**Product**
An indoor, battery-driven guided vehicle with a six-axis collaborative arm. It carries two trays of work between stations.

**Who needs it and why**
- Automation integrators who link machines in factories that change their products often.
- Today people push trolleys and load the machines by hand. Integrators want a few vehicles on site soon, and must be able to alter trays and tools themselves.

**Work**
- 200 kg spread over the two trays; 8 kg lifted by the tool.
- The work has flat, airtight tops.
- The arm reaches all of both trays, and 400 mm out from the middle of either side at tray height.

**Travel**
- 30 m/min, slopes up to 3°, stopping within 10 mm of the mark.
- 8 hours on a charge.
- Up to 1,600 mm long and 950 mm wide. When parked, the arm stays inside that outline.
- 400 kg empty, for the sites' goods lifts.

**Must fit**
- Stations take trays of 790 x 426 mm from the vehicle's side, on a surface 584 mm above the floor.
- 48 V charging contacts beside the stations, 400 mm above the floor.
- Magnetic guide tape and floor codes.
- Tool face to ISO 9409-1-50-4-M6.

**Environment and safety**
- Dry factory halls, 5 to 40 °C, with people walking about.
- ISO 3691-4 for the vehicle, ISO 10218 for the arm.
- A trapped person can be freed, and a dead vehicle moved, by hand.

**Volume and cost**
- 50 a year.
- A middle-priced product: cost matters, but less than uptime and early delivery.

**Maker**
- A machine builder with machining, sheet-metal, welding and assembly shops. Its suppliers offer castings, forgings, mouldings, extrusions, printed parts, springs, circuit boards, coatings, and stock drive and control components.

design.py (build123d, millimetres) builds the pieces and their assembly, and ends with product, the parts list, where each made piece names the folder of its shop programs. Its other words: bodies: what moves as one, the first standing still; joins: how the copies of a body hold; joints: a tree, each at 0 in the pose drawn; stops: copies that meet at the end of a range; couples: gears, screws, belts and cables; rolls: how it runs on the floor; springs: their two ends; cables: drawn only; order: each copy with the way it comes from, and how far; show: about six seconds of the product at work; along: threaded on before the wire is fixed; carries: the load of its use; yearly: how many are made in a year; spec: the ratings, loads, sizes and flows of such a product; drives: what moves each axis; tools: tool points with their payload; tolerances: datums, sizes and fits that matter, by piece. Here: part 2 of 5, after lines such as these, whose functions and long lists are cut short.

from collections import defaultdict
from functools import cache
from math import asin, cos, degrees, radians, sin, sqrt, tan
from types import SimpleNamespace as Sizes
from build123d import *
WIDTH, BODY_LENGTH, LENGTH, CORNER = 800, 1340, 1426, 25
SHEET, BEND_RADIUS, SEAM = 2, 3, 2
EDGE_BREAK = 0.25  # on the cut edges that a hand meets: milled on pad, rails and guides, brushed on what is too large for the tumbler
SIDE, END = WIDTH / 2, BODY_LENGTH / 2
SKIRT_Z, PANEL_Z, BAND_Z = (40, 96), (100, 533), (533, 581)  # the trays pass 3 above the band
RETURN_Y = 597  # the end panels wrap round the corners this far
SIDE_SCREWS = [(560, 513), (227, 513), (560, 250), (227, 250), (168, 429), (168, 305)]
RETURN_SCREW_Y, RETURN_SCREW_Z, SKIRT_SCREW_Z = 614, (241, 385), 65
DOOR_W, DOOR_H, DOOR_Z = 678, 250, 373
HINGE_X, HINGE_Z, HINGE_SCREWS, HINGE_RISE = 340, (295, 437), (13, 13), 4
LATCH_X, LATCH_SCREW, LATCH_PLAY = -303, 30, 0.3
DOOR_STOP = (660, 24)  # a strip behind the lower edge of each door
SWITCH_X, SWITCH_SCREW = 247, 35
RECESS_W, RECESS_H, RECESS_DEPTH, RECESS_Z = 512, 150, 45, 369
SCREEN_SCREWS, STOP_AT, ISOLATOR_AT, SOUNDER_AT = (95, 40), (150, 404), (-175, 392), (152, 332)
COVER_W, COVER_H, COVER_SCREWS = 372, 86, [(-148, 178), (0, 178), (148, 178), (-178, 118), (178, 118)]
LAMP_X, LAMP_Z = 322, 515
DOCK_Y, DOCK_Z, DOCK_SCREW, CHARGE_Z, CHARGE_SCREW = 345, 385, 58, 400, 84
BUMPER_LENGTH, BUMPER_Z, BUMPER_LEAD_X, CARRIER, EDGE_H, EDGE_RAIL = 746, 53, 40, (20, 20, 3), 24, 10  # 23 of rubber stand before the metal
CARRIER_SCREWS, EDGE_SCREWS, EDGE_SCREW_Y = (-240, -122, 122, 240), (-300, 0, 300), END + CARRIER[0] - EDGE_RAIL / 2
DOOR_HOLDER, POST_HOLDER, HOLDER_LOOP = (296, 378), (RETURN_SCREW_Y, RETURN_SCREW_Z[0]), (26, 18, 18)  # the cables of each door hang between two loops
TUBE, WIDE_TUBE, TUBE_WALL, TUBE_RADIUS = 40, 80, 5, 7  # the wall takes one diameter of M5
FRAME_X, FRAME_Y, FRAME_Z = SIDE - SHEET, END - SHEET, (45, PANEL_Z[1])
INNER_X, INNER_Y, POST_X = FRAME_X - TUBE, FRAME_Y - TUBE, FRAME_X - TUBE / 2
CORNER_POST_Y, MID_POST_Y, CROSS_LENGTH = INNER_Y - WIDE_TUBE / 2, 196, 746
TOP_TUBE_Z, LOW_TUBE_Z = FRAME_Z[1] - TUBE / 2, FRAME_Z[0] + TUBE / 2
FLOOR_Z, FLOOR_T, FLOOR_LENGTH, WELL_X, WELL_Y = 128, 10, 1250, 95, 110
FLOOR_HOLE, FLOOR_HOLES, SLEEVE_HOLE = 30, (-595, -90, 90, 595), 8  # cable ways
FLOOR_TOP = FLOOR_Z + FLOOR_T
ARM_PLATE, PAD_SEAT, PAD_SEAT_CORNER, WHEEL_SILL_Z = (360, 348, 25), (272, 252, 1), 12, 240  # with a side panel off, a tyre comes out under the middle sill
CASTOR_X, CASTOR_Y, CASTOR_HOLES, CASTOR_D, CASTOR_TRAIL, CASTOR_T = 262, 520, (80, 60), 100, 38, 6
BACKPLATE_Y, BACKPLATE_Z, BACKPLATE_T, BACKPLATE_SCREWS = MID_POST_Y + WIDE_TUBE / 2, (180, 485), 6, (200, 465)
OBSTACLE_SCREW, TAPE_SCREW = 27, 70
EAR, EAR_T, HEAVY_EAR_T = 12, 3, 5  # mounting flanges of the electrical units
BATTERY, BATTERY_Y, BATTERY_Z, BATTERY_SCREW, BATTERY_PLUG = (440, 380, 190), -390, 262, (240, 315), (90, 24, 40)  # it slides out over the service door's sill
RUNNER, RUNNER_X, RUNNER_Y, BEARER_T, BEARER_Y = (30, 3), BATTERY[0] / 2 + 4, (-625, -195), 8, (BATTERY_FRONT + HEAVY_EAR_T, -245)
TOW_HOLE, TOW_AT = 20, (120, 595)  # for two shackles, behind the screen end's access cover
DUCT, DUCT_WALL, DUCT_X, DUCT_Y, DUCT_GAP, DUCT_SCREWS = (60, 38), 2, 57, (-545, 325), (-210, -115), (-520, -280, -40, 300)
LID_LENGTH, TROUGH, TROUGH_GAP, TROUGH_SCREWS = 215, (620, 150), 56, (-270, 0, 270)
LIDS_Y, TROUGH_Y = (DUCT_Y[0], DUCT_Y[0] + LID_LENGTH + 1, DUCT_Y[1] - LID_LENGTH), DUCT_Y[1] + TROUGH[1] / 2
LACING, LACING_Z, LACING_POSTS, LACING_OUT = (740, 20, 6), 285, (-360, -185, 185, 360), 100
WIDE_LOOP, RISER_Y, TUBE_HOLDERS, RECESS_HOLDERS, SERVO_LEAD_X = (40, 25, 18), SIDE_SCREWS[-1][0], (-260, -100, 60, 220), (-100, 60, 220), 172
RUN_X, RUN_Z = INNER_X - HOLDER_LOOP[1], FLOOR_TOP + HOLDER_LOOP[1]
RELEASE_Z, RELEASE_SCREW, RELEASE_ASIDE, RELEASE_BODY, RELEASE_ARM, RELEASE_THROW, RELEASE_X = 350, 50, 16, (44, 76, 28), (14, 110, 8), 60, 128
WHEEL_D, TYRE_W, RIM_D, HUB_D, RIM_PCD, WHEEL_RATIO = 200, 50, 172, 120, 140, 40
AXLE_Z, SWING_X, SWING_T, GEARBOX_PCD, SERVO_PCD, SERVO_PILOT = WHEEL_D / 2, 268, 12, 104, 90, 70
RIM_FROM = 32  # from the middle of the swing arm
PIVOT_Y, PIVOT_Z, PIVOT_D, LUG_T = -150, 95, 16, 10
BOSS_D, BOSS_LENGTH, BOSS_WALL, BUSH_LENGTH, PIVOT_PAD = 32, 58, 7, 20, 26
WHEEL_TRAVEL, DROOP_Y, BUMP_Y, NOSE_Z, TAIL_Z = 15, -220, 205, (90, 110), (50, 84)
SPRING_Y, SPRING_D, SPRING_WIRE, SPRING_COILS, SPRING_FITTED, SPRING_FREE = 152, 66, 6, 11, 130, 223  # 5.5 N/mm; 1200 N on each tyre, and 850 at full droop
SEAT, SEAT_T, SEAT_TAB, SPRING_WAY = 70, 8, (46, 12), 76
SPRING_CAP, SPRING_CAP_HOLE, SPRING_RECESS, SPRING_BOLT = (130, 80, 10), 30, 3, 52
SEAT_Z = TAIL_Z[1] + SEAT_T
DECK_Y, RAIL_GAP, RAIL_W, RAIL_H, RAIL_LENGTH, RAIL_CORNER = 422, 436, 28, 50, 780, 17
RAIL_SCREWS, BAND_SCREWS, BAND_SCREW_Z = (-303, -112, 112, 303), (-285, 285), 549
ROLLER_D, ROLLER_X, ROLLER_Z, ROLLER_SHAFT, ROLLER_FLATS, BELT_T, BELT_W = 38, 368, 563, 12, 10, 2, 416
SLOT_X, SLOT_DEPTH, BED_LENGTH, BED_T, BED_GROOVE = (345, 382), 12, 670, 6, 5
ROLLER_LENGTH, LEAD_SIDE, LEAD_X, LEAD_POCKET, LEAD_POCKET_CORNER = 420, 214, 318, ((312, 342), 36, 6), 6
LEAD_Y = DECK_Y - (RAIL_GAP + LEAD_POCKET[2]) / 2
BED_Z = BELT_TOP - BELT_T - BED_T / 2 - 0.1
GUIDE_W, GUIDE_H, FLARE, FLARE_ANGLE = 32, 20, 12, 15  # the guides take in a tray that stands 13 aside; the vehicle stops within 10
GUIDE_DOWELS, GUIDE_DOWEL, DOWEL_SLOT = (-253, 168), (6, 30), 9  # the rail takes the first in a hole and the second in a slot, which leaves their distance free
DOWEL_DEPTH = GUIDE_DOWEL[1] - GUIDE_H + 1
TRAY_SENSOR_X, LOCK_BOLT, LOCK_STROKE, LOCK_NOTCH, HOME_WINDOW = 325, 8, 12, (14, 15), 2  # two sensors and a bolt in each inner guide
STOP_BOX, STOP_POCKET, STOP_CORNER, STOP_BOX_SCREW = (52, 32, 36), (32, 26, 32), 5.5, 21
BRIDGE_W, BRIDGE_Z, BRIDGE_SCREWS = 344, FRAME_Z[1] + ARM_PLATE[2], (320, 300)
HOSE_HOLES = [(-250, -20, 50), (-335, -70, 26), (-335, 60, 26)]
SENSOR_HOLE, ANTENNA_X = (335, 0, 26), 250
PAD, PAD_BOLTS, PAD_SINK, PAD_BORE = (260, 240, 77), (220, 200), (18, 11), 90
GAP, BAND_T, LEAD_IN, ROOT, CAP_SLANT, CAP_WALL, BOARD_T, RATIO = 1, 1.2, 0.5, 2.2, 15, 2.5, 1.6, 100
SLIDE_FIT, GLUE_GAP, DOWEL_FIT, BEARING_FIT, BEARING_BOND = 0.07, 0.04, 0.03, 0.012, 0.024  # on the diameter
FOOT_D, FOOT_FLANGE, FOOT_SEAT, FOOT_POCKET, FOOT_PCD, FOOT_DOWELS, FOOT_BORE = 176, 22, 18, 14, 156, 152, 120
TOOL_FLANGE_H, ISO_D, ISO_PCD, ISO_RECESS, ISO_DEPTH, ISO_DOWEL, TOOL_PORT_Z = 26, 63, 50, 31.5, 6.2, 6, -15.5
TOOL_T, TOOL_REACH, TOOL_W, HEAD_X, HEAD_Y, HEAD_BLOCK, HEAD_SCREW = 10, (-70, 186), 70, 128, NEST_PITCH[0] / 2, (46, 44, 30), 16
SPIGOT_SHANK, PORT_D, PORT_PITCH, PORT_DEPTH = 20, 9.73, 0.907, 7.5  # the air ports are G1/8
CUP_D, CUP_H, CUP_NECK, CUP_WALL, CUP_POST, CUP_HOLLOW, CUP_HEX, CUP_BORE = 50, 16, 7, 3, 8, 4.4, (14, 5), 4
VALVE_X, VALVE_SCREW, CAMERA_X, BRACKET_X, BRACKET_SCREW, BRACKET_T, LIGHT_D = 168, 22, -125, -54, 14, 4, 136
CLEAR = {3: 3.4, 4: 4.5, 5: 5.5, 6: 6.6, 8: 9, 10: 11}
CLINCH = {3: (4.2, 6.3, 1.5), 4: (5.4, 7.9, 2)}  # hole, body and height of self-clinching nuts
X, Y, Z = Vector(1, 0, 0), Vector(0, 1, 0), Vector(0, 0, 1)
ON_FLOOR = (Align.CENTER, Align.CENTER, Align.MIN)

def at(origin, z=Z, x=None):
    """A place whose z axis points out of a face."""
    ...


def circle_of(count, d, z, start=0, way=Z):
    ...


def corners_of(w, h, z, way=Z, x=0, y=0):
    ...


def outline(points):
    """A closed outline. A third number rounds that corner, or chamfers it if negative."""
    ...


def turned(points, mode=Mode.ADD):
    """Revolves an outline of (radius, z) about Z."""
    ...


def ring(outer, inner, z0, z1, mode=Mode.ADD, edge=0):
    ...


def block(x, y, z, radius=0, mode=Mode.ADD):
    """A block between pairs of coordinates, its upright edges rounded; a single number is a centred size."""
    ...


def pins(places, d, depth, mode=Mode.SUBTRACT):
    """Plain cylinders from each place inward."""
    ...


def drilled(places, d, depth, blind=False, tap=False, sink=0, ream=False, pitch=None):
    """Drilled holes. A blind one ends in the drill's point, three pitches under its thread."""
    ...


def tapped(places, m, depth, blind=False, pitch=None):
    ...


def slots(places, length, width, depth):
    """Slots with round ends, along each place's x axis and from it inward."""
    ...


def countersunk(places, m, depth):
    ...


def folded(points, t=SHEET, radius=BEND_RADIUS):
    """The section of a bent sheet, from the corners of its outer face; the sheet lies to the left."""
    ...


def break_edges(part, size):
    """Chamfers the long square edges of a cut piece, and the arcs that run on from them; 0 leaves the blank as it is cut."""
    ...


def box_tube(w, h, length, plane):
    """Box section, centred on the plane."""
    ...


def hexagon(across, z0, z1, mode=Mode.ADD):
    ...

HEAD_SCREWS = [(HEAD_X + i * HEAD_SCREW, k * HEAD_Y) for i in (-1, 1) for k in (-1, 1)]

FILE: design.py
def tool_outline():
    w, wing, half = TOOL_W / 2, HEAD_Y + HEAD_BLOCK[1] / 2, HEAD_BLOCK[0] / 2 + 2
    side = [(TOOL_REACH[0], w, 6), (HEAD_X - half, w, 10), (HEAD_X - half, wing, 6), (HEAD_X + half, wing, 6), (HEAD_X + half, w, 10), (TOOL_REACH[1], w, 6)]
    return outline(side + [(x, -y, r) for x, y, r in side[::-1]])


def make_tool_plate():
    with BuildPart() as part:
        extrude(tool_outline(), -TOOL_T)
        drilled([at((0, 0, 0))], SPIGOT_SHANK, TOOL_T, ream=True, sink=SPIGOT_SHANK + 2 * LEAD_IN)
        drilled(circle_of(4, ISO_PCD, 0, 45), CLEAR[6], TOOL_T)
        drilled(circle_of(1, ISO_PCD, 0), ISO_DOWEL + DOWEL_FIT, TOOL_T, ream=True)
        drilled([at((x, y, 0)) for x, y in HEAD_SCREWS], CLEAR[5], TOOL_T)
        drilled([at((HEAD_X, k * HEAD_Y, 0)) for k in (-1, 1)], 17, TOOL_T)
        tapped([at((VALVE_X, k * VALVE_SCREW, 0)) for k in (-1, 1)], 4, TOOL_T)
        tapped([at((BRACKET_X, k * BRACKET_SCREW, 0)) for k in (-1, 1)], 5, TOOL_T)
        drilled([at((TOOL_REACH[0] + 5, k * 28, 0)) for k in (-1, 1)], CLEAR[4], TOOL_T)
    return part.part


def make_tool_spigot():
    """Pressed into the tool plate; centres it in the flange's recess."""
    shank, pilot = SPIGOT_SHANK / 2 + 0.025, ISO_RECESS / 2 - 0.02
    with BuildPart() as part:
        turned([(6, -8), (shank, -8, -LEAD_IN), (shank, 0), (pilot, 0), (pilot, 4, -LEAD_IN), (6, 4)])
    return part.part


def make_suction_block():
    w, d, h = HEAD_BLOCK
    with BuildPart() as part:
        block(w, d, (-h, 0), -3)
        tapped([at((0, 0, 0))], PORT_D, h, pitch=PORT_PITCH)
        tapped([at((i * HEAD_SCREW, 0, 0)) for i in (-1, 1)], 5, 12, blind=True)
    return part.part


def cup_barb():
    """The spigot that keeps a cup on its fitting, from the hexagon down."""
    r, top = CUP_POST / 2, -CUP_HEX[1]
    return [(r, top), (r, top - 0.5 * CUP_NECK), (r + 0.85, top - 0.5 * CUP_NECK), (r, top - 0.9 * CUP_NECK)]


def make_cup_fitting():
    with BuildPart() as part:
        hexagon(CUP_HEX[0], -CUP_HEX[1], 0)
        turned([(0, PORT_DEPTH), (PORT_D / 2, PORT_DEPTH, -0.5), (PORT_D / 2, 0), *cup_barb(), (CUP_POST / 2, -CUP_HEX[1] - CUP_NECK), (0, -CUP_HEX[1] - CUP_NECK)])
        pins([at((0, 0, PORT_DEPTH))], CUP_BORE, PORT_DEPTH + CUP_H)
    return part.part


def make_suction_cup():
    """At 0.8 bar each holds 88 N, so the pair holds the rated 8 kg with a margin of 2.2 while it is still; for motion the cups are too small."""
    r, neck, top = CUP_D / 2, CUP_POST / 2 + CUP_WALL, -CUP_HEX[1]
    lip, roof = top - CUP_H, top - CUP_H + CUP_HOLLOW
    with BuildPart() as part:
        turned([*cup_barb(), (CUP_POST / 2, roof), (0.66 * r, roof), (r, lip), (r, lip + CUP_WALL / 4), (0.74 * r, roof + 0.7 * CUP_WALL), (neck, top - 0.8 * CUP_NECK), (neck, top)])
        with Locations((0, 0, roof - 0.2 * CUP_HOLLOW)), PolarLocations(r / 2, 8):
            Box(7, 2, 0.6 * CUP_HOLLOW)
    return part.part


def make_air_fitting():
    with BuildPart() as part:
        hexagon(13, 0, 6)
        turned([(0, -PORT_DEPTH), (PORT_D / 2, -PORT_DEPTH), (PORT_D / 2, 0), (6.4, 0), (6.4, 17), (5, 17), (5, 18), (6.4, 18), (6.4, 19.5), (0, 19.5)])
        pins([at((0, 0, 19.5))], 5, 28)
        pins([at((0, 0, 19.5))], 6.1, 12)
    return part.part


def make_vacuum_valve():
    with BuildPart() as part:
        block(30, 56, (0, 4), 3)
        block(30, 34, (4, 22), 3)
        turned([(0, 22), (12, 22), (12, 34, 3), (0, 34)])
        pins([at((0, k * VALVE_SCREW, 4)) for k in (-1, 1)], CLEAR[4], 4)
    return part.part


BRACKET = [(BRACKET_X + 10, 0), (CAMERA_X + 20, 0), (CAMERA_X + 20, 68)]
CAMERA_SCREWS, CAMERA_Z, LIGHT_Z = (10, 52), (30, 72), (-TOOL_T - 16, -TOOL_T)


def make_camera_bracket():
    with BuildPart() as part:
        extrude(Plane.XZ * folded(BRACKET[::-1], BRACKET_T, BRACKET_T), 23, both=True)
        pins([at((BRACKET_X, k * BRACKET_SCREW, BRACKET_T)) for k in (-1, 1)], CLEAR[5], BRACKET_T)
        pins([at((CAMERA_X + 20, k * CAMERA_SCREWS[0], CAMERA_SCREWS[1]), -X) for k in (-1, 1)], CLEAR[3], BRACKET_T)
    return part.part


def make_camera():
    with BuildPart() as part:
        block(40, 40, CAMERA_Z, 3)
        turned([(0, -8), (14, -8, -1), (14, 12), (16, 12), (16, CAMERA_Z[0]), (0, CAMERA_Z[0])])
        pins([at((20, k * CAMERA_SCREWS[0], CAMERA_SCREWS[1]), X) for k in (-1, 1)], 3, 8)
    return part.part


def make_ring_light():
    with BuildPart() as part:
        turned([(38, LIGHT_Z[1], -1), (LIGHT_D / 2, LIGHT_Z[1], -1.5), (LIGHT_D / 2, LIGHT_Z[0], -1), (LIGHT_D / 2 - 4, LIGHT_Z[0]), (42, LIGHT_Z[0] + 3), (38, LIGHT_Z[0] + 3)])
        block((50, TOOL_REACH[0] + 11 - CAMERA_X), TOOL_W, (LIGHT_Z[1] - 10, LIGHT_Z[1]), 4)
        pins([at((TOOL_REACH[0] + 5 - CAMERA_X, k * 28, LIGHT_Z[1])) for k in (-1, 1)], 4, 8)
    return part.part


# ---------------------------------------------------------------- chassis
POST_HEIGHT = FRAME_Z[1] - TUBE - FRAME_Z[0]
POST_Z = FRAME_Z[0] + POST_HEIGHT / 2
SILL_LENGTH = 2 * MID_POST_Y - WIDE_TUBE
RAIL_Y = [DECK_Y - RAIL_GAP / 2 - RAIL_W / 2, DECK_Y + RAIL_GAP / 2 + RAIL_W / 2]
# units with mounting flanges: width, height, depth, and where they sit
ON_BACKPLATE = {"Vehicle controller": (200, 130, 55, [(-220, 405)]), "Safety controller": (110, 100, 75, [(0, 420)]), "Converter": (160, 100, 45, [(175, 420)]), "Circuit protector": (60, 80, 45, [(315, 420)]),
                "Wheel driver": (130, 90, 45, [(-270, 265), (270, 265)]), "Contactor": (56, 60, 65, [(-48, 265), (48, 265)]), "Main fuse": (50, 30, 35, [(140, 265)]),
                "Brake resistor": (50, 36, 22, [(-40, 335), (40, 335)]), "Radio": (50, 60, 28, [(-140, 265)]), "Branch fuses": (150, 44, 35, [(220, 338)]), "Minus bar": (150, 30, 20, [(200, 200)]),
                "Precharge relay": (60, 30, 35, [(0, 200)]), "Brake relay": (40, 30, 45, [(77, 200)]), "Charge relay": (60, 30, 45, [(-150, 200), (-250, 200)])}
ARM_CONTROLLER, ARM_CONTROLLER_AT = (380, 220, 190), (0, 378)
PUMP, PUMP_AT = (180, 100, 110), (-114, 526)
READER, READERS_Y = (90, 70, 70), (-170, 170)


def ears(w, h, x=0, y=0, z=0, way=Z):
    """The screws of a unit's mounting flanges: two on small ones, four on large ones."""
    return corners_of(w + EAR, h - 40, z, way, x, y) if w > 300 else [at((x + i * (w + EAR) / 2, y, z), way) for i in (-1, 1)]


def suspension_screws(i, z=FLOOR_T):
    """The two bolts of a spring's cap, then the droop stop and the bump stop."""
    return [at((i * SWING_X + x, y, z)) for x, y in ((-SPRING_BOLT, SPRING_Y), (SPRING_BOLT, SPRING_Y), (0, DROOP_Y), (0, BUMP_Y))]


def floor_holders(z):
    """The screws of the loops on the floor: first those whose cables run across the vehicle, then those along it. The very first takes the hose bundle."""
    across = [(i * x, -y) for x, y in ((220, RISER_Y), (170, POST_HOLDER[0])) for i in (-1, 1)]
    under = BACKPLATE_Y + BACKPLATE_T / 2 + HOLDER_LOOP[2]  # these keep their cables off the backplate's edge
    along = [(i * x, y) for x, y in ((SERVO_LEAD_X, under), (RUN_X, 545), (RELEASE_X, -290)) for i in (-1, 1)] + [(RUN_X, under), (-RUN_X, -480)]
    return [at((x, y, z), Z, Y) for x, y in across] + [at((x, y, z)) for x, y in along]


def duct_screws(z, x=0):
    return [at((x, y, z)) for y in DUCT_SCREWS]


def trough_screws(z, y=0):
    return [at((x, y, z)) for x in TROUGH_SCREWS]


def way_screws(z):
    return duct_screws(z, -DUCT_X) + duct_screws(z, DUCT_X) + trough_screws(z, TROUGH_Y)

def make_base_plate(edge=EDGE_BREAK):
    x, y = INNER_X, FLOOR_LENGTH / 2
    side = [(x, -y, -10), (x, -WELL_Y), (WELL_X, -WELL_Y, 15), (WELL_X, WELL_Y, 15), (x, WELL_Y), (x, y, -10)]
    with BuildPart() as part:
        extrude(outline(side + [(-p[0], -p[1], *p[2:]) for p in side]), FLOOR_T)
        slots([at((i * SWING_X, SPRING_Y - SPRING_WAY / 2, FLOOR_T), Z, Y) for i in (-1, 1)], 2 * SPRING_WAY, SPRING_WAY, FLOOR_T)
        pins([at((i * TOW_AT[0], TOW_AT[1], FLOOR_T)) for i in (-1, 1)], TOW_HOLE, FLOOR_T)
        if edge:
            chamfer(part.edges().filter_by(Plane.XY), edge)
        for i in (-1, 1):
            tapped([p for k in (-1, 1) for p in corners_of(*CASTOR_HOLES, FLOOR_T, Z, i * CASTOR_X, k * CASTOR_Y)], 8, FLOOR_T)
            tapped(suspension_screws(i), 10, FLOOR_T)
        pins([at((0, y, FLOOR_T)) for y in FLOOR_HOLES], FLOOR_HOLE, FLOOR_T)
        tapped(ears(*PUMP[:2], *PUMP_AT, FLOOR_T) + [p for y in READERS_Y for p in ears(*READER[:2], 0, y, FLOOR_T)], 5, FLOOR_T)
        tapped(way_screws(FLOOR_T) + floor_holders(FLOOR_T), 4, FLOOR_T)
    return part.part


def make_post(centre):
    """Tapped on both sides, so that one post serves left and right."""
    spots = [(y, z) for y, z in SIDE_SCREWS if abs(y - centre) < TUBE and z < FRAME_Z[1] - TUBE]
    spots += [(RETURN_SCREW_Y, z) for z in (*RETURN_SCREW_Z, SKIRT_SCREW_Z)] * (centre == CORNER_POST_Y)
    with BuildPart() as part:
        box_tube(TUBE, WIDE_TUBE, POST_HEIGHT, Plane.XY)
        chamfer(part.edges().group_by(Axis.Z)[0], EDGE_BREAK)
        tapped([at((i * TUBE / 2, y - centre, z - POST_Z), X * i) for y, z in spots for i in (-1, 1)], 4, TUBE_WALL + 1)
        if centre == MID_POST_Y:
            tapped([at((0, WIDE_TUBE / 2, z - POST_Z), Y) for z in BACKPLATE_SCREWS], 5, TUBE_WALL + 1)
        else:
            tapped([at((i * TUBE / 2, 0, RELEASE_Z + k * RELEASE_SCREW - POST_Z), X * i) for i in (-1, 1) for k in (-1, 1)], 5, TUBE_WALL + 1)
    return part.part


def make_sill():
    with BuildPart() as part:
        box_tube(TUBE, TUBE, SILL_LENGTH, Plane.XZ)
    return part.part


def make_top_rail():
    with BuildPart() as part:
        box_tube(TUBE, TUBE, 2 * INNER_Y, Plane.XZ)
        tapped([at((TUBE / 2, k * y, 0), X) for y, z in SIDE_SCREWS if z == TOP_TUBE_Z for k in (-1, 1)], 4, TUBE_WALL + 1)
    return part.part


def make_bridge_tube():
    with BuildPart() as part:
        box_tube(WIDE_TUBE, TUBE, 2 * INNER_X, Plane.YZ)
        tapped([at((x, RAIL_Y[0] - MID_POST_Y, TUBE / 2)) for x in RAIL_SCREWS], 5, TUBE_WALL + 1)
        drilled([at((LEAD_X, LEAD_Y - MID_POST_Y, TUBE / 2))], SLEEVE_HOLE, TUBE)
    return part.part


def make_upper_cross_tube():
    y = RAIL_Y[1] - FRAME_Y + TUBE / 2
    with BuildPart() as part:
        box_tube(TUBE, TUBE, CROSS_LENGTH, Plane.YZ)
        tapped([at((x, y, TUBE / 2)) for x in RAIL_SCREWS], 5, TUBE_WALL + 1)
        drilled([at((0, y, TUBE / 2))], SLEEVE_HOLE, TUBE)
        drilled([at((i * LAMP_X, TUBE / 2, LAMP_Z - TOP_TUBE_Z), Y) for i in (-1, 1)], 20, TUBE)
        tapped([at((x, -TUBE / 2, 0), -Y) for x in TUBE_HOLDERS], 4, TUBE_WALL + 1)
    return part.part


def make_lower_cross_tube():
    with BuildPart() as part:
        box_tube(TUBE, TUBE, CROSS_LENGTH, Plane.YZ)
        tapped([at((x, TUBE / 2, 0), Y) for x in CARRIER_SCREWS], 5, TUBE_WALL + 1)
        tapped([at((i * OBSTACLE_SCREW, 0, TUBE / 2)) for i in (-1, 1)] + [at((i * TAPE_SCREW, -TUBE / 2, 0), -Y) for i in (-1, 1)], 4, TUBE_WALL + 1)
        drilled([at((BUMPER_LEAD_X, TUBE / 2, 0), Y)], SLEEVE_HOLE, TUBE)
    return part.part


def make_arm_plate():
    """The pad's seat is milled after welding."""
    w, d, t = ARM_PLATE
    with BuildPart() as part:
        block(w, d, (0, t), 10)
        block(*PAD_SEAT[:2], (t - PAD_SEAT[2], t), PAD_SEAT_CORNER, Mode.SUBTRACT)
        pins([at((0, 0, t))], PAD_BORE, t)
        drilled([at((i * BRIDGE_SCREWS[0] / 2, 0, t)) for i in (-1, 1)], CLEAR[6], t)  # for clamping on the mill
        tapped(corners_of(*PAD_BOLTS, t - PAD_SEAT[2]), 10, t - PAD_SEAT[2])
        tapped(corners_of(*BRIDGE_SCREWS, t), 5, 12, blind=True)
    return part.part


def make_battery_bearer():
    """Flat: x runs across the vehicle, y up. Cables pass under its arch; the battery's ears are screwed to its horns."""
    x, z = BATTERY_SCREW
    side = [(170, 210, 20), (170, FLOOR_TOP), (x + 15, FLOOR_TOP), (x + 15, z + 18, 8), (RUNNER_X, z + 18, 4), (RUNNER_X, BATTERY_Z - RUNNER[1])]
    with BuildPart() as part:
        extrude(outline(side + [(-p[0], *p[1:]) for p in side[::-1]]), BEARER_T)
        tapped([at((i * x, z, BEARER_T)) for i in (-1, 1)], 8, BEARER_T)
    return part.part


def make_battery_runner():
    w, t = RUNNER
    with BuildPart() as part:
        extrude(Plane.XZ * outline([(0, 0), (w, 0), (w, t), (t, t), (t, w), (0, w)]), (RUNNER_Y[1] - RUNNER_Y[0]) / 2, both=True)
    return part.part


def battery_screws():
    return [at((i * BATTERY_SCREW[0], -BATTERY[1] / 2, BATTERY_SCREW[1] - BATTERY_Z), -Y) for i in (-1, 1)]


def make_battery():
    """Ears, two handles and the plug are on the end toward the door."""
    (w, d, h), (x, z) = BATTERY, (BATTERY_SCREW[0], BATTERY_SCREW[1] - BATTERY_Z)
    with BuildPart() as part:
        block(w, d, (0, h), 4)
        block(2 * x + 30, (-d / 2, HEAVY_EAR_T - d / 2), (z - 18, z + 18))
        pins(battery_screws(), CLEAR[8], HEAVY_EAR_T)
        block(BATTERY_PLUG[0], (-d / 2 - BATTERY_PLUG[1], -d / 2), (BATTERY_PLUG[2], 2 * BATTERY_PLUG[2]))
        for u in (-w / 4, w / 4):
            block((u - 60, u + 60), (-d / 2 - 40, 12 - d / 2), (h - 50, h - 40), 12)
            block((u - 50, u + 50), (-d / 2 - 30, -d / 2), (h - 50, h - 40), 4, Mode.SUBTRACT)
    return part.part


def make_cable_holder(bore, out, down):
    """Its loop stands out from the face, below the screw."""
    with BuildPart() as part:
        block(14, (-down - 6, 8), (0, 3), 2)
        pins([at((0, 6 - down, out), Y)], 2 * out - 3, 12, Mode.ADD)
        pins([at((0, 6 - down, out), Y)], bore, 12)
        pins([at((0, 0, 3))], CLEAR[4], 3)
    return part.part


def mirrored(side):
    """A whole outline from its right half."""
    return outline(side + [(-u, v) for u, v in side[::-1]])


def make_duct():
    """Its walls are cut away where the cables of the middle posts come in."""
    w, h, t = DUCT[0] / 2, DUCT[1], DUCT_WALL
    with BuildPart() as part:
        extrude(Plane.XZ.offset(-DUCT_Y[1]) * mirrored([(w, 0), (w, h), (w - 3, h), (w - 3, h - 2), (w - t, h - 3), (w - t, t)]), DUCT_Y[1] - DUCT_Y[0])
        block(DUCT[0], DUCT_GAP, (t, h), 0, Mode.SUBTRACT)
        pins(duct_screws(t), CLEAR[4], t)
    return part.part


def make_duct_lid():
    w, h = DUCT[0] / 2, DUCT[1]
    with BuildPart() as part:
        extrude(Plane.XZ * mirrored([(w, h + DUCT_WALL), (w, h), (w - 3, h), (w - 3, h - 2), (w - 2.4, h - 2.6), (w - 3.5, h - 5), (w - 4.2, h - 5), (w - 4.2, h)]), -LID_LENGTH)
    return part.part


def make_trough():
    """Open at its ends and on top; its walls are cut away at the ducts and the servo cables."""
    (length, w), h, t = TROUGH, DUCT[1], DUCT_WALL
    with BuildPart() as part:
        block(length, w, (0, h))
        block(length, w - 2 * t, (t, h), 0, Mode.SUBTRACT)
        for x in (-SERVO_LEAD_X, -DUCT_X, DUCT_X, SERVO_LEAD_X):
            block((x - TROUGH_GAP / 2, x + TROUGH_GAP / 2), w, (t, h), 0, Mode.SUBTRACT)
        pins(trough_screws(t), CLEAR[4], t)
    return part.part


def lacing_screws(z, y=LACING_Z):
    return [at((x, y, z)) for x in LACING_POSTS]


def make_lacing_bar():
    length, w, t = LACING
    with BuildPart() as part:
        block(length, w, (0, t))
        countersunk(lacing_screws(t, 0), 5, t)
    return part.part


def release_screws():
    return [at((0, k * RELEASE_SCREW, 4)) for k in (-1, 1)]


def release_case(x):
    """A case on a foot, set aside from its two screws."""
    w, h, depth = RELEASE_BODY
    block((x - w / 2, x + w / 2), 2 * RELEASE_SCREW + 20, (0, 4), 3)
    block((x - w / 2, x + w / 2), h, (0, depth), 3)
    pins(release_screws(), CLEAR[5], 4)


def make_release_base():
    """With the lever's pivot and a pin at each end of its throw."""
    (w, _, t), hub = RELEASE_ARM, Pos(RELEASE_ASIDE, 0, RELEASE_BODY[2] + RELEASE_ARM[2])
    with BuildPart() as part:
        release_case(RELEASE_ASIDE)
        pins([hub], 10, t, Mode.ADD)
        pins([hub * Pos(0, 0, 3)], 16, 3, Mode.ADD)
        pins([hub * Pos(-w / 2 - 3, w), hub * Rot(0, 0, -RELEASE_THROW) * Pos(w / 2 + 3, w)], 6, t, Mode.ADD)
    return part.part


def make_release_lever():
    w, length, t = RELEASE_ARM
    with BuildPart() as part:
        ring(24, 0, 0, t)
        block(w, (0, length), (0, t))
        pins([at((0, length, 4 * t))], 20, 4 * t, Mode.ADD)
        pins([at((0, 0, t))], 10.1, t)
    return part.part


def make_release_box():
    """With its selector and its button."""
    with BuildPart() as part:
        release_case(-RELEASE_ASIDE)
        pins([at((-RELEASE_ASIDE, k * RELEASE_BODY[1] / 4, RELEASE_BODY[2] + 10)) for k in (-1, 1)], 22, 10, Mode.ADD)
    return part.part


def backplate_screws(z=0):
    """Screws of the units on the backplate, as places at height z on the flat plate: x runs across the vehicle, y up."""
    return [p for w, h, _, places in ON_BACKPLATE.values() for x, y in places for p in ears(w, h, x, y, z)]


def make_backplate():
    with BuildPart() as part:
        block(2 * FRAME_X - 8, BACKPLATE_Z, (0, BACKPLATE_T), 5)
        pins([at((i * POST_X, z, BACKPLATE_T)) for i in (-1, 1) for z in BACKPLATE_SCREWS], CLEAR[5], BACKPLATE_T)
        tapped(backplate_screws(BACKPLATE_T), 4, BACKPLATE_T)
        tapped(ears(*ARM_CONTROLLER[:2], *ARM_CONTROLLER_AT, BACKPLATE_T) + lacing_screws(BACKPLATE_T), 5, BACKPLATE_T)
    return part.part


def make_unit(w, h, depth, m, fins=0):
    """A cased unit with two mounting flanges and a terminal strip along its lower edge."""
    flange = HEAVY_EAR_T if w > 300 else EAR_T
    with BuildPart() as part:
        block(w + 2 * EAR, h, (0, flange), 2)
        block(w, h, (0, depth), min(4, h / 8))
        block(0.7 * w, (-h / 2 + 3, -h / 2 + 13), (depth, depth + 6))
        if fins:
            with Locations((0, 8, depth)), GridLocations(w / (fins + 1), 1, fins, 1):
                Box(2, h - 26, 6, align=ON_FLOOR)
        pins(ears(w, h, z=flange), CLEAR[m], flange)
    return part.part


def make_obstacle_sensor():
    with BuildPart() as part:
        block(68, 36, (0, 6), 3)
        block(44, 36, (6, 34), 3)
        block(64, (10, 19), (9, 23), 3)
        pins([at((i * OBSTACLE_SCREW, 0, 6)) for i in (-1, 1)], CLEAR[4], 6)
    return part.part


def make_tape_sensor():
    with BuildPart() as part:
        block(170, (-35, 10), (0, 4), 2)
        block(170, (-35, -10), (4, 25), 2)
        block(2 * TAPE_SCREW - 30, (-8, 12), (0, 4), 0, Mode.SUBTRACT)
        pins([at((i * TAPE_SCREW, 0, 4)) for i in (-1, 1)], CLEAR[4], 4)
    return part.part


# ---------------------------------------------------------------- castors and travel drive
CASTOR_AXLE = CASTOR_D / 2 - FLOOR_Z


def make_castor_plate():
    with BuildPart() as part:
        block(100, 85, (-CASTOR_T, 0), 8)
        ring(72, 0, -12, -CASTOR_T)
        ring(20, 0, -22, -12)
        pins(corners_of(*CASTOR_HOLES, 0), CLEAR[8], CASTOR_T)
    return part.part


def make_castor_fork():
    with BuildPart() as part:
        ring(72, 20.2, -21.5, -12.1)
        leg = outline([(-20, -17), (20, -17), (CASTOR_TRAIL + 14, CASTOR_AXLE - 12, 10), (CASTOR_TRAIL - 12, CASTOR_AXLE - 12, 10)])
        for x in (-29, 24):
            extrude(Plane.YZ.offset(x) * leg, 5)
        pins([at((29, CASTOR_TRAIL, CASTOR_AXLE), X)], 12, 58, Mode.ADD)
    return part.part


def make_castor_wheel():
    r = CASTOR_D / 2
    with BuildPart() as part:
        half = [(6.05, 23.9), (18, 23.9), (18, 8), (r - 14, 8), (r - 12, 20), (r, 20, 5)]
        turned(half + [(p[0], -p[1], *p[2:]) for p in half[::-1]])
    return part.part


def make_swing_arm(stock=0, edge=EDGE_BREAK):
    """Flat, about the axle: x runs along the vehicle, y up. Nose and tail meet the stops, and a tab centres the spring. One bore centres both servo and gearbox; stock is left in it for the mill."""
    pivot, nose, tail, tab, tip = (PIVOT_Y, PIVOT_Z - AXLE_Z), DROOP_Y - 15, BUMP_Y + 12, SEAT_TAB[0] / 2, SEAT_Z + SEAT_TAB[1]
    boss, top = PIVOT_Y - PIVOT_PAD, PIVOT_Z + PIVOT_PAD
    lower = [(nose, NOSE_Z[1], 5), (nose, NOSE_Z[0], 5), (boss, PIVOT_Z - PIVOT_PAD), (-30, TAIL_Z[0]), (tail, TAIL_Z[0], 12), (tail, TAIL_Z[1], 3)]
    upper = [(SPRING_Y + tab, TAIL_Z[1]), (SPRING_Y + tab, tip, -4), (SPRING_Y - tab, tip, -4), (SPRING_Y - tab, TAIL_Z[1]), (SPRING_Y - SEAT / 2 - 4, TAIL_Z[1]), (30, 140), (-30, 140), (-100, top), (boss, top), (boss - 20, NOSE_Z[1])]
    web = outline([(y, z - AXLE_Z, *corner) for y, z, *corner in lower + upper])
    with BuildPart() as part:
        extrude(web, SWING_T)
        ring(124, 0, 0, SWING_T)
        if edge:
            chamfer(part.edges().filter_by(Plane.XY), edge)
        pins([at((0, 0, SWING_T))], SERVO_PILOT + SLIDE_FIT - stock, SWING_T)
        pins([at((*pivot, SWING_T))], BOSS_D + 0.4, SWING_T)
        drilled(circle_of(4, GEARBOX_PCD, SWING_T), CLEAR[8], SWING_T)
        tapped(circle_of(4, SERVO_PCD, SWING_T, 45), 5, SWING_T)
    return part.part


def make_pivot_boss():
    """Long enough for two bushes to carry the moment of the overhung wheel."""
    with BuildPart() as part:
        ring(BOSS_D, 0, 0, BOSS_LENGTH)
        drilled([at((0, 0, BOSS_LENGTH))], PIVOT_D + 4, BOSS_LENGTH, ream=True, sink=PIVOT_D + 5)
    return part.part


def make_wheel_spring():
    with BuildPart() as part:
        ring(SPRING_D, SPRING_D - 2 * SPRING_WIRE, 0, SPRING_FITTED)
    return part.part


def make_spring_seat():
    """Lies on the swing arm's edge, over its tab, and is welded along both sides."""
    with BuildPart() as part:
        block(SEAT, SEAT, (0, SEAT_T), 20)
        block(SWING_T + 0.4, SEAT_TAB[0] + 0.4, (0, SEAT_T), 0, Mode.SUBTRACT)
    return part.part


def make_spring_cap(recess=SPRING_RECESS):
    """Rides on two bolts, whose nuts set the tyre's load."""
    w, d, t = SPRING_CAP
    with BuildPart() as part:
        block(w, d, (0, t), 10)
        pins([at((0, 0, t))], SPRING_CAP_HOLE, t)
        pins([at((i * SPRING_BOLT, 0, t)) for i in (-1, 1)], CLEAR[10], t)
        if recess:
            pins([at((0, 0, 0), -Z)], SPRING_D + 2, recess)
    return part.part


def make_pivot_lug():
    with BuildPart() as part:
        extrude(outline([(-35, FLOOR_Z - PIVOT_Z), (-20, -22, 14), (20, -22, 14), (35, FLOOR_Z - PIVOT_Z)]), LUG_T)
        drilled([at((0, 0, LUG_T))], PIVOT_D + 0.2, LUG_T, ream=True)
    return part.part


PIVOT_GRIP = BOSS_LENGTH + 2 + 2 * LUG_T


def make_shoulder_screw():
    with BuildPart() as part:
        turned([(0, 11), (12, 11, -1), (12, 0), (PIVOT_D / 2 - 0.02, 0), (PIVOT_D / 2 - 0.02, -PIVOT_GRIP), (6, -PIVOT_GRIP), (6, -PIVOT_GRIP - 18, -1), (0, -PIVOT_GRIP - 18)])
        hexagon(8, 5, 11, Mode.SUBTRACT)
    return part.part


# Along a drive, z points out of the vehicle from the middle of the swing arm.
def make_servo_case():
    face = -SWING_T / 2
    with BuildPart() as part:
        block(80, 80, (face - 8, face), -6)
        block(80, 80, (face - 118, face - 8), -23.5)
        ring(76, 0, face - 150, face - 118)
        block(24, (30, 52), (face - 110, face - 70), 2)
        block(24, (30, 52), (RELEASE_X - SWING_X - 8, RELEASE_X - SWING_X + 8), 2)  # takes the cable of the brake's hand release
        ring(SERVO_PILOT, 0, face, face + 3)
        pins([at((0, 0, face + 3))], 19.2, 12)
        pins([at((0, 0, face - 9))], 42, 90)
        pins(circle_of(4, SERVO_PCD, face, 45), CLEAR[5], 8)
    return part.part


def make_servo_rotor():
    face = -SWING_T / 2
    with BuildPart() as part:
        turned([(0, face - 98.9), (20.5, face - 98.9), (20.5, face - 9.1), (9.5, face - 9.1), (9.5, face + 35, -0.5), (0, face + 35)])
        block((0, 12), 6, (face + 15, face + 33))  # key DIN 6885, 6 x 6
    return part.part


def make_gearbox_housing():
    face = SWING_T / 2
    with BuildPart() as part:
        turned([(20, face - 3), (SERVO_PILOT / 2, face - 3), (SERVO_PILOT / 2, face), (62, face), (62, face + 14, -1), (48, face + 14), (48, 72), (20, 72)])
        pins(circle_of(4, GEARBOX_PCD, face, 0, -Z), 8, 13.5)
    return part.part


def make_gearbox_hub():
    with BuildPart() as part:
        turned([(48.05, RIM_FROM - 10), (78, RIM_FROM - 10), (78, RIM_FROM), (HUB_D / 2, RIM_FROM), (HUB_D / 2, RIM_FROM + TYRE_W, -1), (0, RIM_FROM + TYRE_W), (0, 72.1), (48.05, 72.1)])
        pins(circle_of(8, RIM_PCD, RIM_FROM), 6, 10)
    return part.part


def make_gearbox_sun():
    with BuildPart() as part:
        turned([(9.5, 8), (19.95, 8), (19.95, 40), (12, 40), (12, 72), (0, 72), (0, 31), (9.5, 31)])
        block((0, 12.3), 6.02, (8, 31), mode=Mode.SUBTRACT)
    return part.part


def make_wheel_rim():
    with BuildPart() as part:
        turned([(HUB_D / 2 + 0.02, 0, -1), (RIM_D / 2, 0, -1), (RIM_D / 2, TYRE_W, -1), (78, TYRE_W, -1), (78, TYRE_W - 9), (HUB_D / 2 + 0.02, TYRE_W - 9)])
        drilled(circle_of(8, RIM_PCD, TYRE_W - 9), CLEAR[6], TYRE_W - 9)
    return part.part


def make_tyre():
    with BuildPart() as part:
        turned([(RIM_D / 2 + 0.05, 0), (WHEEL_D / 2, 0, 5), (WHEEL_D / 2, TYRE_W, 5), (RIM_D / 2 + 0.05, TYRE_W)])
    return part.part


# ---------------------------------------------------------------- panels; those of the ends are drawn for the +y end
WRAP = [(SIDE, RETURN_Y), (SIDE, END - CORNER), (SIDE - CORNER, END), (CORNER - SIDE, END), (-SIDE, END - CORNER), (-SIDE, RETURN_Y)]
BAND = WRAP[1:-1]
BRIDGE = [(SIDE, FRAME_Z[1]), (SIDE, BRIDGE_Z + SHEET), (-SIDE, BRIDGE_Z + SHEET), (-SIDE, FRAME_Z[1])]
RECESS = [(END - SHEET, RECESS_Z + RECESS_H / 2 + SHEET), (END - RECESS_DEPTH - SHEET, RECESS_Z + RECESS_H / 2 + SHEET), (END - RECESS_DEPTH - SHEET, RECESS_Z - RECESS_H / 2 - SHEET), (END - SHEET, RECESS_Z - RECESS_H / 2 - SHEET)]


def on_end(x, z, y=END):
    return at((x, y, z), Y, -X)


def window(x, z, w, h, y=END, radius=2):
    """Cuts a window through a sheet that faces +y."""
    with BuildSketch() as shape:
        RectangleRounded(w, h, radius)
    extrude(on_end(x, z, y) * shape.sketch, -SHEET, mode=Mode.SUBTRACT)


def clinch_holes(places, m):
    pins(places, CLINCH[m][0], SHEET)


def return_screws(heights):
    return [at((i * SIDE, RETURN_SCREW_Y, z), X * i) for i in (-1, 1) for z in heights]


def hinge_screws(hand, leaf):
    return [on_end(hand * (HINGE_X + leaf * HINGE_SCREWS[0]), z + k * HINGE_SCREWS[1]) for z in HINGE_Z for k in (-1, 1)]


def panel_nuts(hand):
    return hinge_screws(hand, 1) + [on_end(*p) for p in COVER_SCREWS]


def door_nuts(hand):
    """Those of the latch and, in the service door, of the battery switch."""
    return [on_end(hand * LATCH_X, DOOR_Z + k * LATCH_SCREW) for k in (-1, 1)] + [on_end(-SWITCH_X + i * SWITCH_SCREW, DOOR_Z) for i in (-1, 1) if hand < 0]


def make_end_panel(hand, edge=EDGE_BREAK):
    """hand is the side of the hinges."""
    with BuildPart() as part:
        extrude(Plane.XY.offset(PANEL_Z[0]) * folded(WRAP), PANEL_Z[1] - PANEL_Z[0])
        window(0, DOOR_Z, DOOR_W + 2 * SEAM, DOOR_H + 2 * SEAM, radius=4)
        window(0, PANEL_Z[0], COVER_W - 36, 2 * (COVER_H - 18), radius=4)
        break_edges(part, edge)
        pins([on_end(i * LAMP_X, LAMP_Z) for i in (-1, 1)], 12.2, SHEET)
        drilled(return_screws(RETURN_SCREW_Z), CLEAR[4], SHEET)
        clinch_holes(panel_nuts(hand), 4)
    return part.part


def make_skirt(edge=EDGE_BREAK):
    with BuildPart() as part:
        extrude(Plane.XY.offset(SKIRT_Z[0]) * folded(WRAP), SKIRT_Z[1] - SKIRT_Z[0])
        break_edges(part, edge)
        pins([on_end(x, LOW_TUBE_Z) for x in CARRIER_SCREWS], CLEAR[5], SHEET)
        pins([on_end(BUMPER_LEAD_X, LOW_TUBE_Z)], SLEEVE_HOLE + 0.4, SHEET)
        drilled(return_screws([SKIRT_SCREW_Z]), CLEAR[4], SHEET)
    return part.part


def make_door(hand, edge=EDGE_BREAK):
    with BuildPart() as part:
        with BuildSketch(Plane(on_end(0, DOOR_Z))):
            RectangleRounded(DOOR_W, DOOR_H, 3)
        extrude(amount=-SHEET)
        if hand > 0:
            window(0, RECESS_Z, RECESS_W, RECESS_H, radius=1)
        break_edges(part, edge)
        window(hand * LATCH_X, DOOR_Z, 19, 47)
        clinch_holes(hinge_screws(hand, -1), 4)
        clinch_holes(door_nuts(hand), 3)
        pins([on_end(hand * DOOR_HOLDER[0], DOOR_HOLDER[1])], 4, SHEET)
        if hand < 0:
            window(-SWITCH_X, DOOR_Z, 61, 47)
    return part.part


def make_door_stop():
    with BuildPart() as part:
        block(*DOOR_STOP, (0, SHEET), 2)
    return part.part


RECESS_Y = END - RECESS_DEPTH
SCREEN_HOLES = [(i * SCREEN_SCREWS[0], RECESS_Z + k * SCREEN_SCREWS[1]) for i in (-1, 1) for k in (-1, 1)]
SOUNDER_HOLES = [(SOUNDER_AT[0] + i * 30, SOUNDER_AT[1]) for i in (-1, 1)]


def recess_studs():
    """In the recess's roof; their loops carry the door's cables."""
    return [at((x, END - SHEET - HOLDER_LOOP[1], RECESS_Z + RECESS_H / 2), Z, Y) for x in RECESS_HOLDERS]


def make_recess():
    with BuildPart() as part:
        extrude(Plane.YZ * folded(RECESS), RECESS_W / 2, both=True)
        window(0, RECESS_Z, 177, 95, RECESS_Y)
        for spots, d in ((SCREEN_HOLES + SOUNDER_HOLES, CLEAR[3]), ([STOP_AT], 16.2), ([ISOLATOR_AT], 22.3), ([SOUNDER_AT], 8)):
            pins([on_end(x, z, RECESS_Y) for x, z in spots], d, SHEET)
        pins([p * Pos(0, 0, SHEET) for p in recess_studs()], 4, SHEET)
    return part.part


def make_recess_cheek():
    with BuildPart() as part:
        extrude(outline([RECESS[0], (*RECESS[1], BEND_RADIUS + SHEET), (*RECESS[2], BEND_RADIUS + SHEET), RECESS[3]]), SHEET)
    return part.part


def make_access_cover(edge=EDGE_BREAK):
    w, low, high = COVER_W / 2, PANEL_Z[0], PANEL_Z[0] + COVER_H
    with BuildPart() as part:
        extrude(outline([(-w, low), (-32, low), (-32, low + 7, 3), (32, low + 7, 3), (32, low), (w, low), (w, high, 3), (-w, high, 3)]), 1)
        break_edges(part, edge)
        pins([at((x, z, 1)) for x, z in COVER_SCREWS], CLEAR[4], 1)
    return part.part


def make_side_panel(edge=EDGE_BREAK):
    """Flat: x runs along the vehicle, y up, and the outer face is on top."""
    with BuildPart() as part:
        block(2 * RETURN_Y - SEAM, (SKIRT_Z[0], PANEL_Z[1]), (-SHEET, 0), 1)
        for k in (-1, 1):
            block((k * DOCK_Y - 52, k * DOCK_Y + 52), (DOCK_Z - 17, DOCK_Z + 17), (-SHEET, 0), 2, Mode.SUBTRACT)
        break_edges(part, edge)
        pins([at((k * y, z, 0)) for y, z in SIDE_SCREWS for k in (-1, 1)], CLEAR[4], SHEET)
        pins([at((k * DOCK_Y + i * DOCK_SCREW, DOCK_Z, 0)) for k in (-1, 1) for i in (-1, 1)], CLEAR[3], SHEET)
        pins([at((0, CHARGE_Z, 0))], 16, SHEET)
        clinch_holes([at((i * CHARGE_SCREW, CHARGE_Z, 0)) for i in (-1, 1)], 4)
    return part.part


def make_bumper_carrier():
    w, h, t = CARRIER
    with BuildPart() as part:
        extrude(Plane.YZ * outline([(0, 0), (w, 0), (w, t), (t, t), (t, h), (0, h)]), BUMPER_LENGTH / 2 - 8, both=True)
        drilled([at((x, t, LOW_TUBE_Z - BUMPER_Z), Y) for x in CARRIER_SCREWS], CLEAR[5], t)
        drilled([at((BUMPER_LEAD_X, t, LOW_TUBE_Z - BUMPER_Z), Y)], SLEEVE_HOLE, t)
        drilled([at((x, EDGE_SCREW_Y - END, 0), -Z) for x in EDGE_SCREWS], CLEAR[4], t)
    return part.part

def edge_foot():
    """The barbed foot of the rubber profile, and the rail's groove for it."""
    back, middle = CARRIER[0], EDGE_H - 8
    side = [(back, 3), (back - 1, 3), (back - 1, 3.6), (back - 2.5, 3)]
    return [(y, middle + z) for y, z in side] + [(y, middle - z) for y, z in side[::-1]]


def make_edge_rail():
    w, _, t = CARRIER
    with BuildPart() as part:
        extrude(Plane.YZ * outline([(w, t), (w - EDGE_RAIL, t), (w - EDGE_RAIL, EDGE_H - 2), (w, EDGE_H - 2), *edge_foot()]), BUMPER_LENGTH / 2 - 8, both=True)
        pins([at((x, EDGE_SCREW_Y - END, t), -Z) for x in EDGE_SCREWS], 4, 7)
    return part.part


def make_safety_edge():
    back, front = CARRIER[0], LENGTH / 2 - END
    with BuildPart() as part:
        extrude(Plane.YZ * outline([(back, 0), (front, 0, 6), (front, EDGE_H, 9), (back, EDGE_H, 2), *edge_foot()]), BUMPER_LENGTH / 2, both=True)
    return part.part


def make_end_band(edge=EDGE_BREAK):
    wing = Vector(1, 1, 0).normalized()
    with BuildPart() as part:
        extrude(Plane.XY.offset(BAND_Z[0]) * folded(BAND), BAND_Z[1] - BAND_Z[0])
        break_edges(part, edge)
        pins([on_end(x, BAND_SCREW_Z) for x in BAND_SCREWS], CLEAR[4], SHEET)
        pins([at((i * (SIDE - CORNER / 2 + 3), END - CORNER / 2 - 3, ROLLER_Z), (i * wing.X, wing.Y, 0)) for i in (-1, 1)], 8, SHEET)
    return part.part


def make_bridge_cover(edge=EDGE_BREAK):
    top = BRIDGE_Z + SHEET
    with BuildPart() as part:
        extrude(Plane.XZ * folded(BRIDGE), BRIDGE_W / 2, both=True)
        block(PAD[0] + 2, PAD[1] + 2, (BRIDGE_Z, top), 2, Mode.SUBTRACT)
        break_edges(part, edge)
        pins(corners_of(*BRIDGE_SCREWS, top), CLEAR[5], SHEET)
        for x, y, d in (*HOSE_HOLES, SENSOR_HOLE, (ANTENNA_X, 0, 12.2)):
            pins([at((x, y, top))], d, SHEET)
    return part.part


def make_antenna():
    with BuildPart() as part:
        turned([(0, -12), (6, -12), (6, 0), (24, 0), (22, 14, 5), (0, 14)])
    return part.part


def make_grommet(d, wall):
    with BuildPart() as part:
        turned([(d / 2 - 3, -wall - 1.5), (d / 2 + 1, -wall - 1.5), (d / 2 + 1, -wall), (d / 2, -wall), (d / 2, 0), (d / 2 + 7, 0), (d / 2 + 6, 5, 2), (d / 2 - 3, 5)])
    return part.part


def make_arm_pad():
    w, d, h = PAD
    with BuildPart() as part:
        block(w, d, (0, h), -5)
        pins([at((0, 0, h))], PAD_BORE, h)
        pins(corners_of(*PAD_BOLTS, h), *PAD_SINK)
        under, *_, top = part.edges().group_by(Axis.Z)
        chamfer(under + top, EDGE_BREAK)
        drilled(corners_of(*PAD_BOLTS, h - PAD_SINK[1]), CLEAR[10], h - PAD_SINK[1])
        tapped(circle_of(4, FOOT_PCD, h, 45), 8, 20, blind=True)
        drilled(circle_of(2, FOOT_DOWELS, h), 8, 9, blind=True, ream=True)
    return part.part


# ---------------------------------------------------------------- fittings of the panels; z points out of the panel's face
def make_hinge_leaf(door):
    """The door's leaf has the middle knuckle, the other leaf the outer two and the pin; the pin runs along y."""
    side = -1 if door else 1
    with BuildPart() as part:
        block(tuple(sorted((side * 4.3, side * 20))), 42, (0, 3), 2)
        for y0, y1 in [(-7, 7)] if door else [(-21, -7.1), (7.1, 21)]:
            block(tuple(sorted((0, side * 7))), (y0 + 2 * (y0 == -21), y1 - 2 * (y1 == 21)), (0.2, 3))
            pins([at((0, y1, HINGE_RISE), Y)], 7.6, y1 - y0, Mode.ADD)
        pins([at((0, 8, HINGE_RISE), Y)], 4.1 if door else 4, 16, Mode.SUBTRACT if door else Mode.ADD)
        countersunk([at((side * HINGE_SCREWS[0], k * HINGE_SCREWS[1], 3)) for k in (-1, 1)], 4, 3)
    return part.part


def make_latch_body():
    with BuildPart() as part:
        block(26, 72, (0, 2.5), 3)
        block(18, 46, (-16, 0), 2)
        pins([at((0, 14, 2.5))], 8.1, 18.5)
        countersunk([at((0, k * LATCH_SCREW, 2.5)) for k in (-1, 1)], 3, 2.5)
    return part.part


def make_latch_lever():
    with BuildPart() as part:
        block(16, (-38, 9), (2.6, 5), 3)
        ring(8, 0, -16.1, 2.6)
        block(5.6, 5.6, (-19, -16.1))
        pins([at((0, 0, -19), -Z)], 4, 9)
    return part.part


def make_latch_cam():
    reach, tip = DOOR_W / 2 + LATCH_X + 12, -SHEET - LATCH_PLAY
    with BuildPart() as part:
        extrude(Plane.XZ * outline([(-9, -19.1), (reach - 13, -19.1), (reach - 13, tip - 3), (reach, tip - 3), (reach, tip), (reach - 16, tip), (reach - 16, -16.1), (-9, -16.1)]), 8, both=True)
        block(5.7, 5.7, (-20, -16), 0, Mode.SUBTRACT)
    return part.part


def make_switch_cup():
    with BuildPart() as part:
        block(78, 54, (0, 1.5), 3)
        block(60, 46, (-45, 0), 2)
        block(56, 42, (-20, 1.5), 2, Mode.SUBTRACT)
        pins([at((0, 0, -20))], 8, 8)
        pins([at((i * SWITCH_SCREW, 0, 1.5)) for i in (-1, 1)], CLEAR[3], 1.5)
    return part.part


def make_knob(d, height):
    """A red grip knob."""
    with BuildPart() as part:
        turned([(0, -8), (4, -8), (4, 0), (d / 2, 0), (d / 2 - 1, 0.6 * height, 2), (0, 0.6 * height)])
        block(d / 4, d - 4, (0, height), 3)
    return part.part


def make_stop_guard():
    """Yellow guard, 16 mm barrel and contact block."""
    with BuildPart() as part:
        turned([(0, -28), (7.5, -28), (7.5, -12), (8, -12), (8, 0), (19, 0), (21, 4), (21, 18), (18.5, 18), (18.5, 5), (0, 5)])
        block(50, 22, (9, 18), 0, Mode.SUBTRACT)
    return part.part


def make_stop_head():
    with BuildPart() as part:
        turned([(0, 5), (7, 5), (7, 12), (14, 13), (14, 22, 4), (0, 23)])
    return part.part


def make_isolator():
    with BuildPart() as part:
        block(64, 64, (0, 10), 5)
        turned([(0, -50), (10.5, -50), (10.5, -14), (11, -14), (11, 0), (26, 0), (26, 16, 2), (0, 16)])
        pins([at((0, 0, 16))], 8, 8)
    return part.part


def make_screen():
    with BuildPart() as part:
        block(204, 116, (0, 8), 5)
        block(176, 94, (-30, 0), 3)
        block(172, 92, (7, 8), 0, Mode.SUBTRACT)
        pins(corners_of(2 * SCREEN_SCREWS[0], 2 * SCREEN_SCREWS[1], 0, -Z), 3, 6)
    return part.part


def make_pane(w, h, t):
    with BuildPart() as part:
        block(w, h, (0, t))
    return part.part


def make_sounder():
    with BuildPart() as part:
        block(86, 60, (0, 28), 4)
        ring(40, 0, 26, 28, Mode.SUBTRACT)
        pins(circle_of(6, 22, 26) + [at((0, 0, 26))], 4, 3)
        pins([at((i * 30, 0, 0), -Z) for i in (-1, 1)], 3, 6)
    return part.part


def make_lamp():
    with BuildPart() as part:
        turned([(0, -22), (6, -22), (6, 0), (9, 0), (9, 3, 2), (0, 4)])
    return part.part


def make_dock_cup():
    """z = 0 is the panel's inner face."""
    with BuildPart() as part:
        block(126, 42, (-7, 0), 3)
        block(108, 38, (-26, 0), 3)
        block(104, 34, (-12, 0), 2, Mode.SUBTRACT)
        pins([at((i * DOCK_SCREW, 0, 0)) for i in (-1, 1)], 3, 7)
    return part.part


def make_charge_block():
    with BuildPart() as part:
        block(186, 24, (0, 6), 3)
        block(154, 24, (6, 10))
        ring(15, 0, -14, 0)
        pins([at((i * CHARGE_SCREW, 0, 6)) for i in (-1, 1)], CLEAR[4], 6)
    return part.part


# ---------------------------------------------------------------- conveyors and trays
def rail_outline(inner=0, flare=0):
    x = RAIL_LENGTH / 2
    end = [(x - flare / tan(radians(FLARE_ANGLE)), inner)] * (flare > 0) + [(x, inner + flare), (x, RAIL_W, -RAIL_CORNER)]
    return outline(end + [(-p[0], *p[1:]) for p in end[::-1]])


def make_conveyor_rail():
    """y = 0 is the face toward the belt."""
    axle, bed, ((near, far), high, deep) = ROLLER_Z - FRAME_Z[1], BED_Z - FRAME_Z[1], LEAD_POCKET
    with BuildPart() as part:
        extrude(rail_outline(), RAIL_H)
        chamfer(part.edges().group_by(Axis.Z)[-1], EDGE_BREAK)
        # slots for the flats of the rollers' shafts, a groove for the bed and a pocket for the motor's lead
        with BuildSketch(Plane.XZ):
            with Locations([(i * sum(SLOT_X) / 2, axle) for i in (-1, 1)]):
                SlotOverall(SLOT_X[1] - SLOT_X[0], ROLLER_FLATS + 0.2)
        extrude(amount=-SLOT_DEPTH, mode=Mode.SUBTRACT)
        with BuildSketch(Plane.XZ):
            with Locations((0, bed)):
                SlotCenterToCenter(BED_LENGTH, BED_T + 0.2)
        extrude(amount=-BED_GROOVE, mode=Mode.SUBTRACT)
        extrude(Plane.XZ * outline([(-near, 0), (-far, 0), (-far, high, LEAD_POCKET_CORNER), (-near, high, LEAD_POCKET_CORNER)]), -deep, mode=Mode.SUBTRACT)
        hole, slot = (at((x, RAIL_W / 2, RAIL_H)) for x in GUIDE_DOWELS)
        drilled([hole], GUIDE_DOWEL[0] + DOWEL_FIT, DOWEL_DEPTH, blind=True, ream=True)
        slots([slot], DOWEL_SLOT, GUIDE_DOWEL[0] + SLIDE_FIT, DOWEL_DEPTH)
        drilled([at((x, RAIL_W / 2, RAIL_H)) for x in RAIL_SCREWS], CLEAR[5], RAIL_H)
        drilled([at((0, RAIL_W / 2, RAIL_H))], SLEEVE_HOLE, RAIL_H)
        drilled([at((i * RAIL_LENGTH / 2, SLOT_DEPTH / 2, axle), X * i) for i in (-1, 1)], CLEAR[5], 12)
        tapped([at((x, RAIL_W, BAND_SCREW_Z - FRAME_Z[1]), Y) for x in BAND_SCREWS], 4, 9, blind=True)
    return part.part


def in_guide(x):
    """On the back of a guide rail."""
    return at((x, RAIL_W, GUIDE_H / 2), Y)


def make_guide_rail(outer):
    with BuildPart() as part:
        extrude(rail_outline(RAIL_W - GUIDE_W, FLARE), GUIDE_H)
        chamfer(part.edges().group_by(Axis.Z)[-1], EDGE_BREAK)
        countersunk([at((x, RAIL_W / 2, GUIDE_H)) for x in RAIL_SCREWS], 5, GUIDE_H)
        if outer:
            drilled([at((0, RAIL_W / 2, GUIDE_H))], SLEEVE_HOLE, GUIDE_H)
            drilled([at((x, RAIL_W / 2, GUIDE_H)) for x in GUIDE_DOWELS], GUIDE_DOWEL[0], GUIDE_H, ream=True)
            countersunk([at((i * STOP_BOX_SCREW, RAIL_W - GUIDE_W / 2, 0), -Z) for i in (-1, 1)], 4, GUIDE_H)
        else:
            tapped([in_guide(i * TRAY_SENSOR_X) for i in (-1, 1)], 8, GUIDE_W, pitch=1)
            tapped([in_guide(0)], 12, GUIDE_W, pitch=1)
    return part.part


def make_tray_sensor():
    with BuildPart() as part:
        turned([(0, 2 - GUIDE_W), (4, 2 - GUIDE_W, -0.5), (4, 10), (3, 10), (3, 14), (0, 14)])
    return part.part


def make_lock_body():
    with BuildPart() as part:
        turned([(LOCK_BOLT / 2 + 0.05, 2 - GUIDE_W), (6, 2 - GUIDE_W, -0.5), (6, 0), (13, 0), (13, 40, -1), (0, 40), (0, 24 + LOCK_STROKE), (7.05, 24 + LOCK_STROKE), (7.05, 4), (LOCK_BOLT / 2 + 0.05, 4)])
    return part.part


def make_lock_bolt():
    """It stands in the notch with its straight flanks, so no push of the tray drives it back."""
    tip, r = -GUIDE_W - LOCK_STROKE, LOCK_BOLT / 2
    with BuildPart() as part:
        turned([(0, tip), (r, tip, -1), (r, 4), (7, 4), (7, 24), (0, 24)])
    return part.part


def make_stop_box():
    w, d, h = STOP_BOX
    with BuildPart() as part:
        block(w, d, (0, h), -1)
        block(*STOP_POCKET[:2], (0, STOP_POCKET[2]), STOP_CORNER, Mode.SUBTRACT)
        drilled([at((0, 0, h))], 16.2, h - STOP_POCKET[2])
        tapped([at((i * STOP_BOX_SCREW, 0, 0), -Z) for i in (-1, 1)], 4, 12, blind=True)
    return part.part


def shaft_ends():
    """Flats that take a roller's torque, and cross threads for the tension screws."""
    for k in (-1, 1):
        with Locations([(0, i * (ROLLER_FLATS / 2 + 2), k * (RAIL_GAP + SLOT_DEPTH) / 2) for i in (-1, 1)]):
            Box(2 * ROLLER_SHAFT, 4, SLOT_DEPTH + 2, mode=Mode.SUBTRACT)
        pins([at((ROLLER_SHAFT / 2, 0, k * (RAIL_GAP + SLOT_DEPTH) / 2), X)], 5, ROLLER_SHAFT)
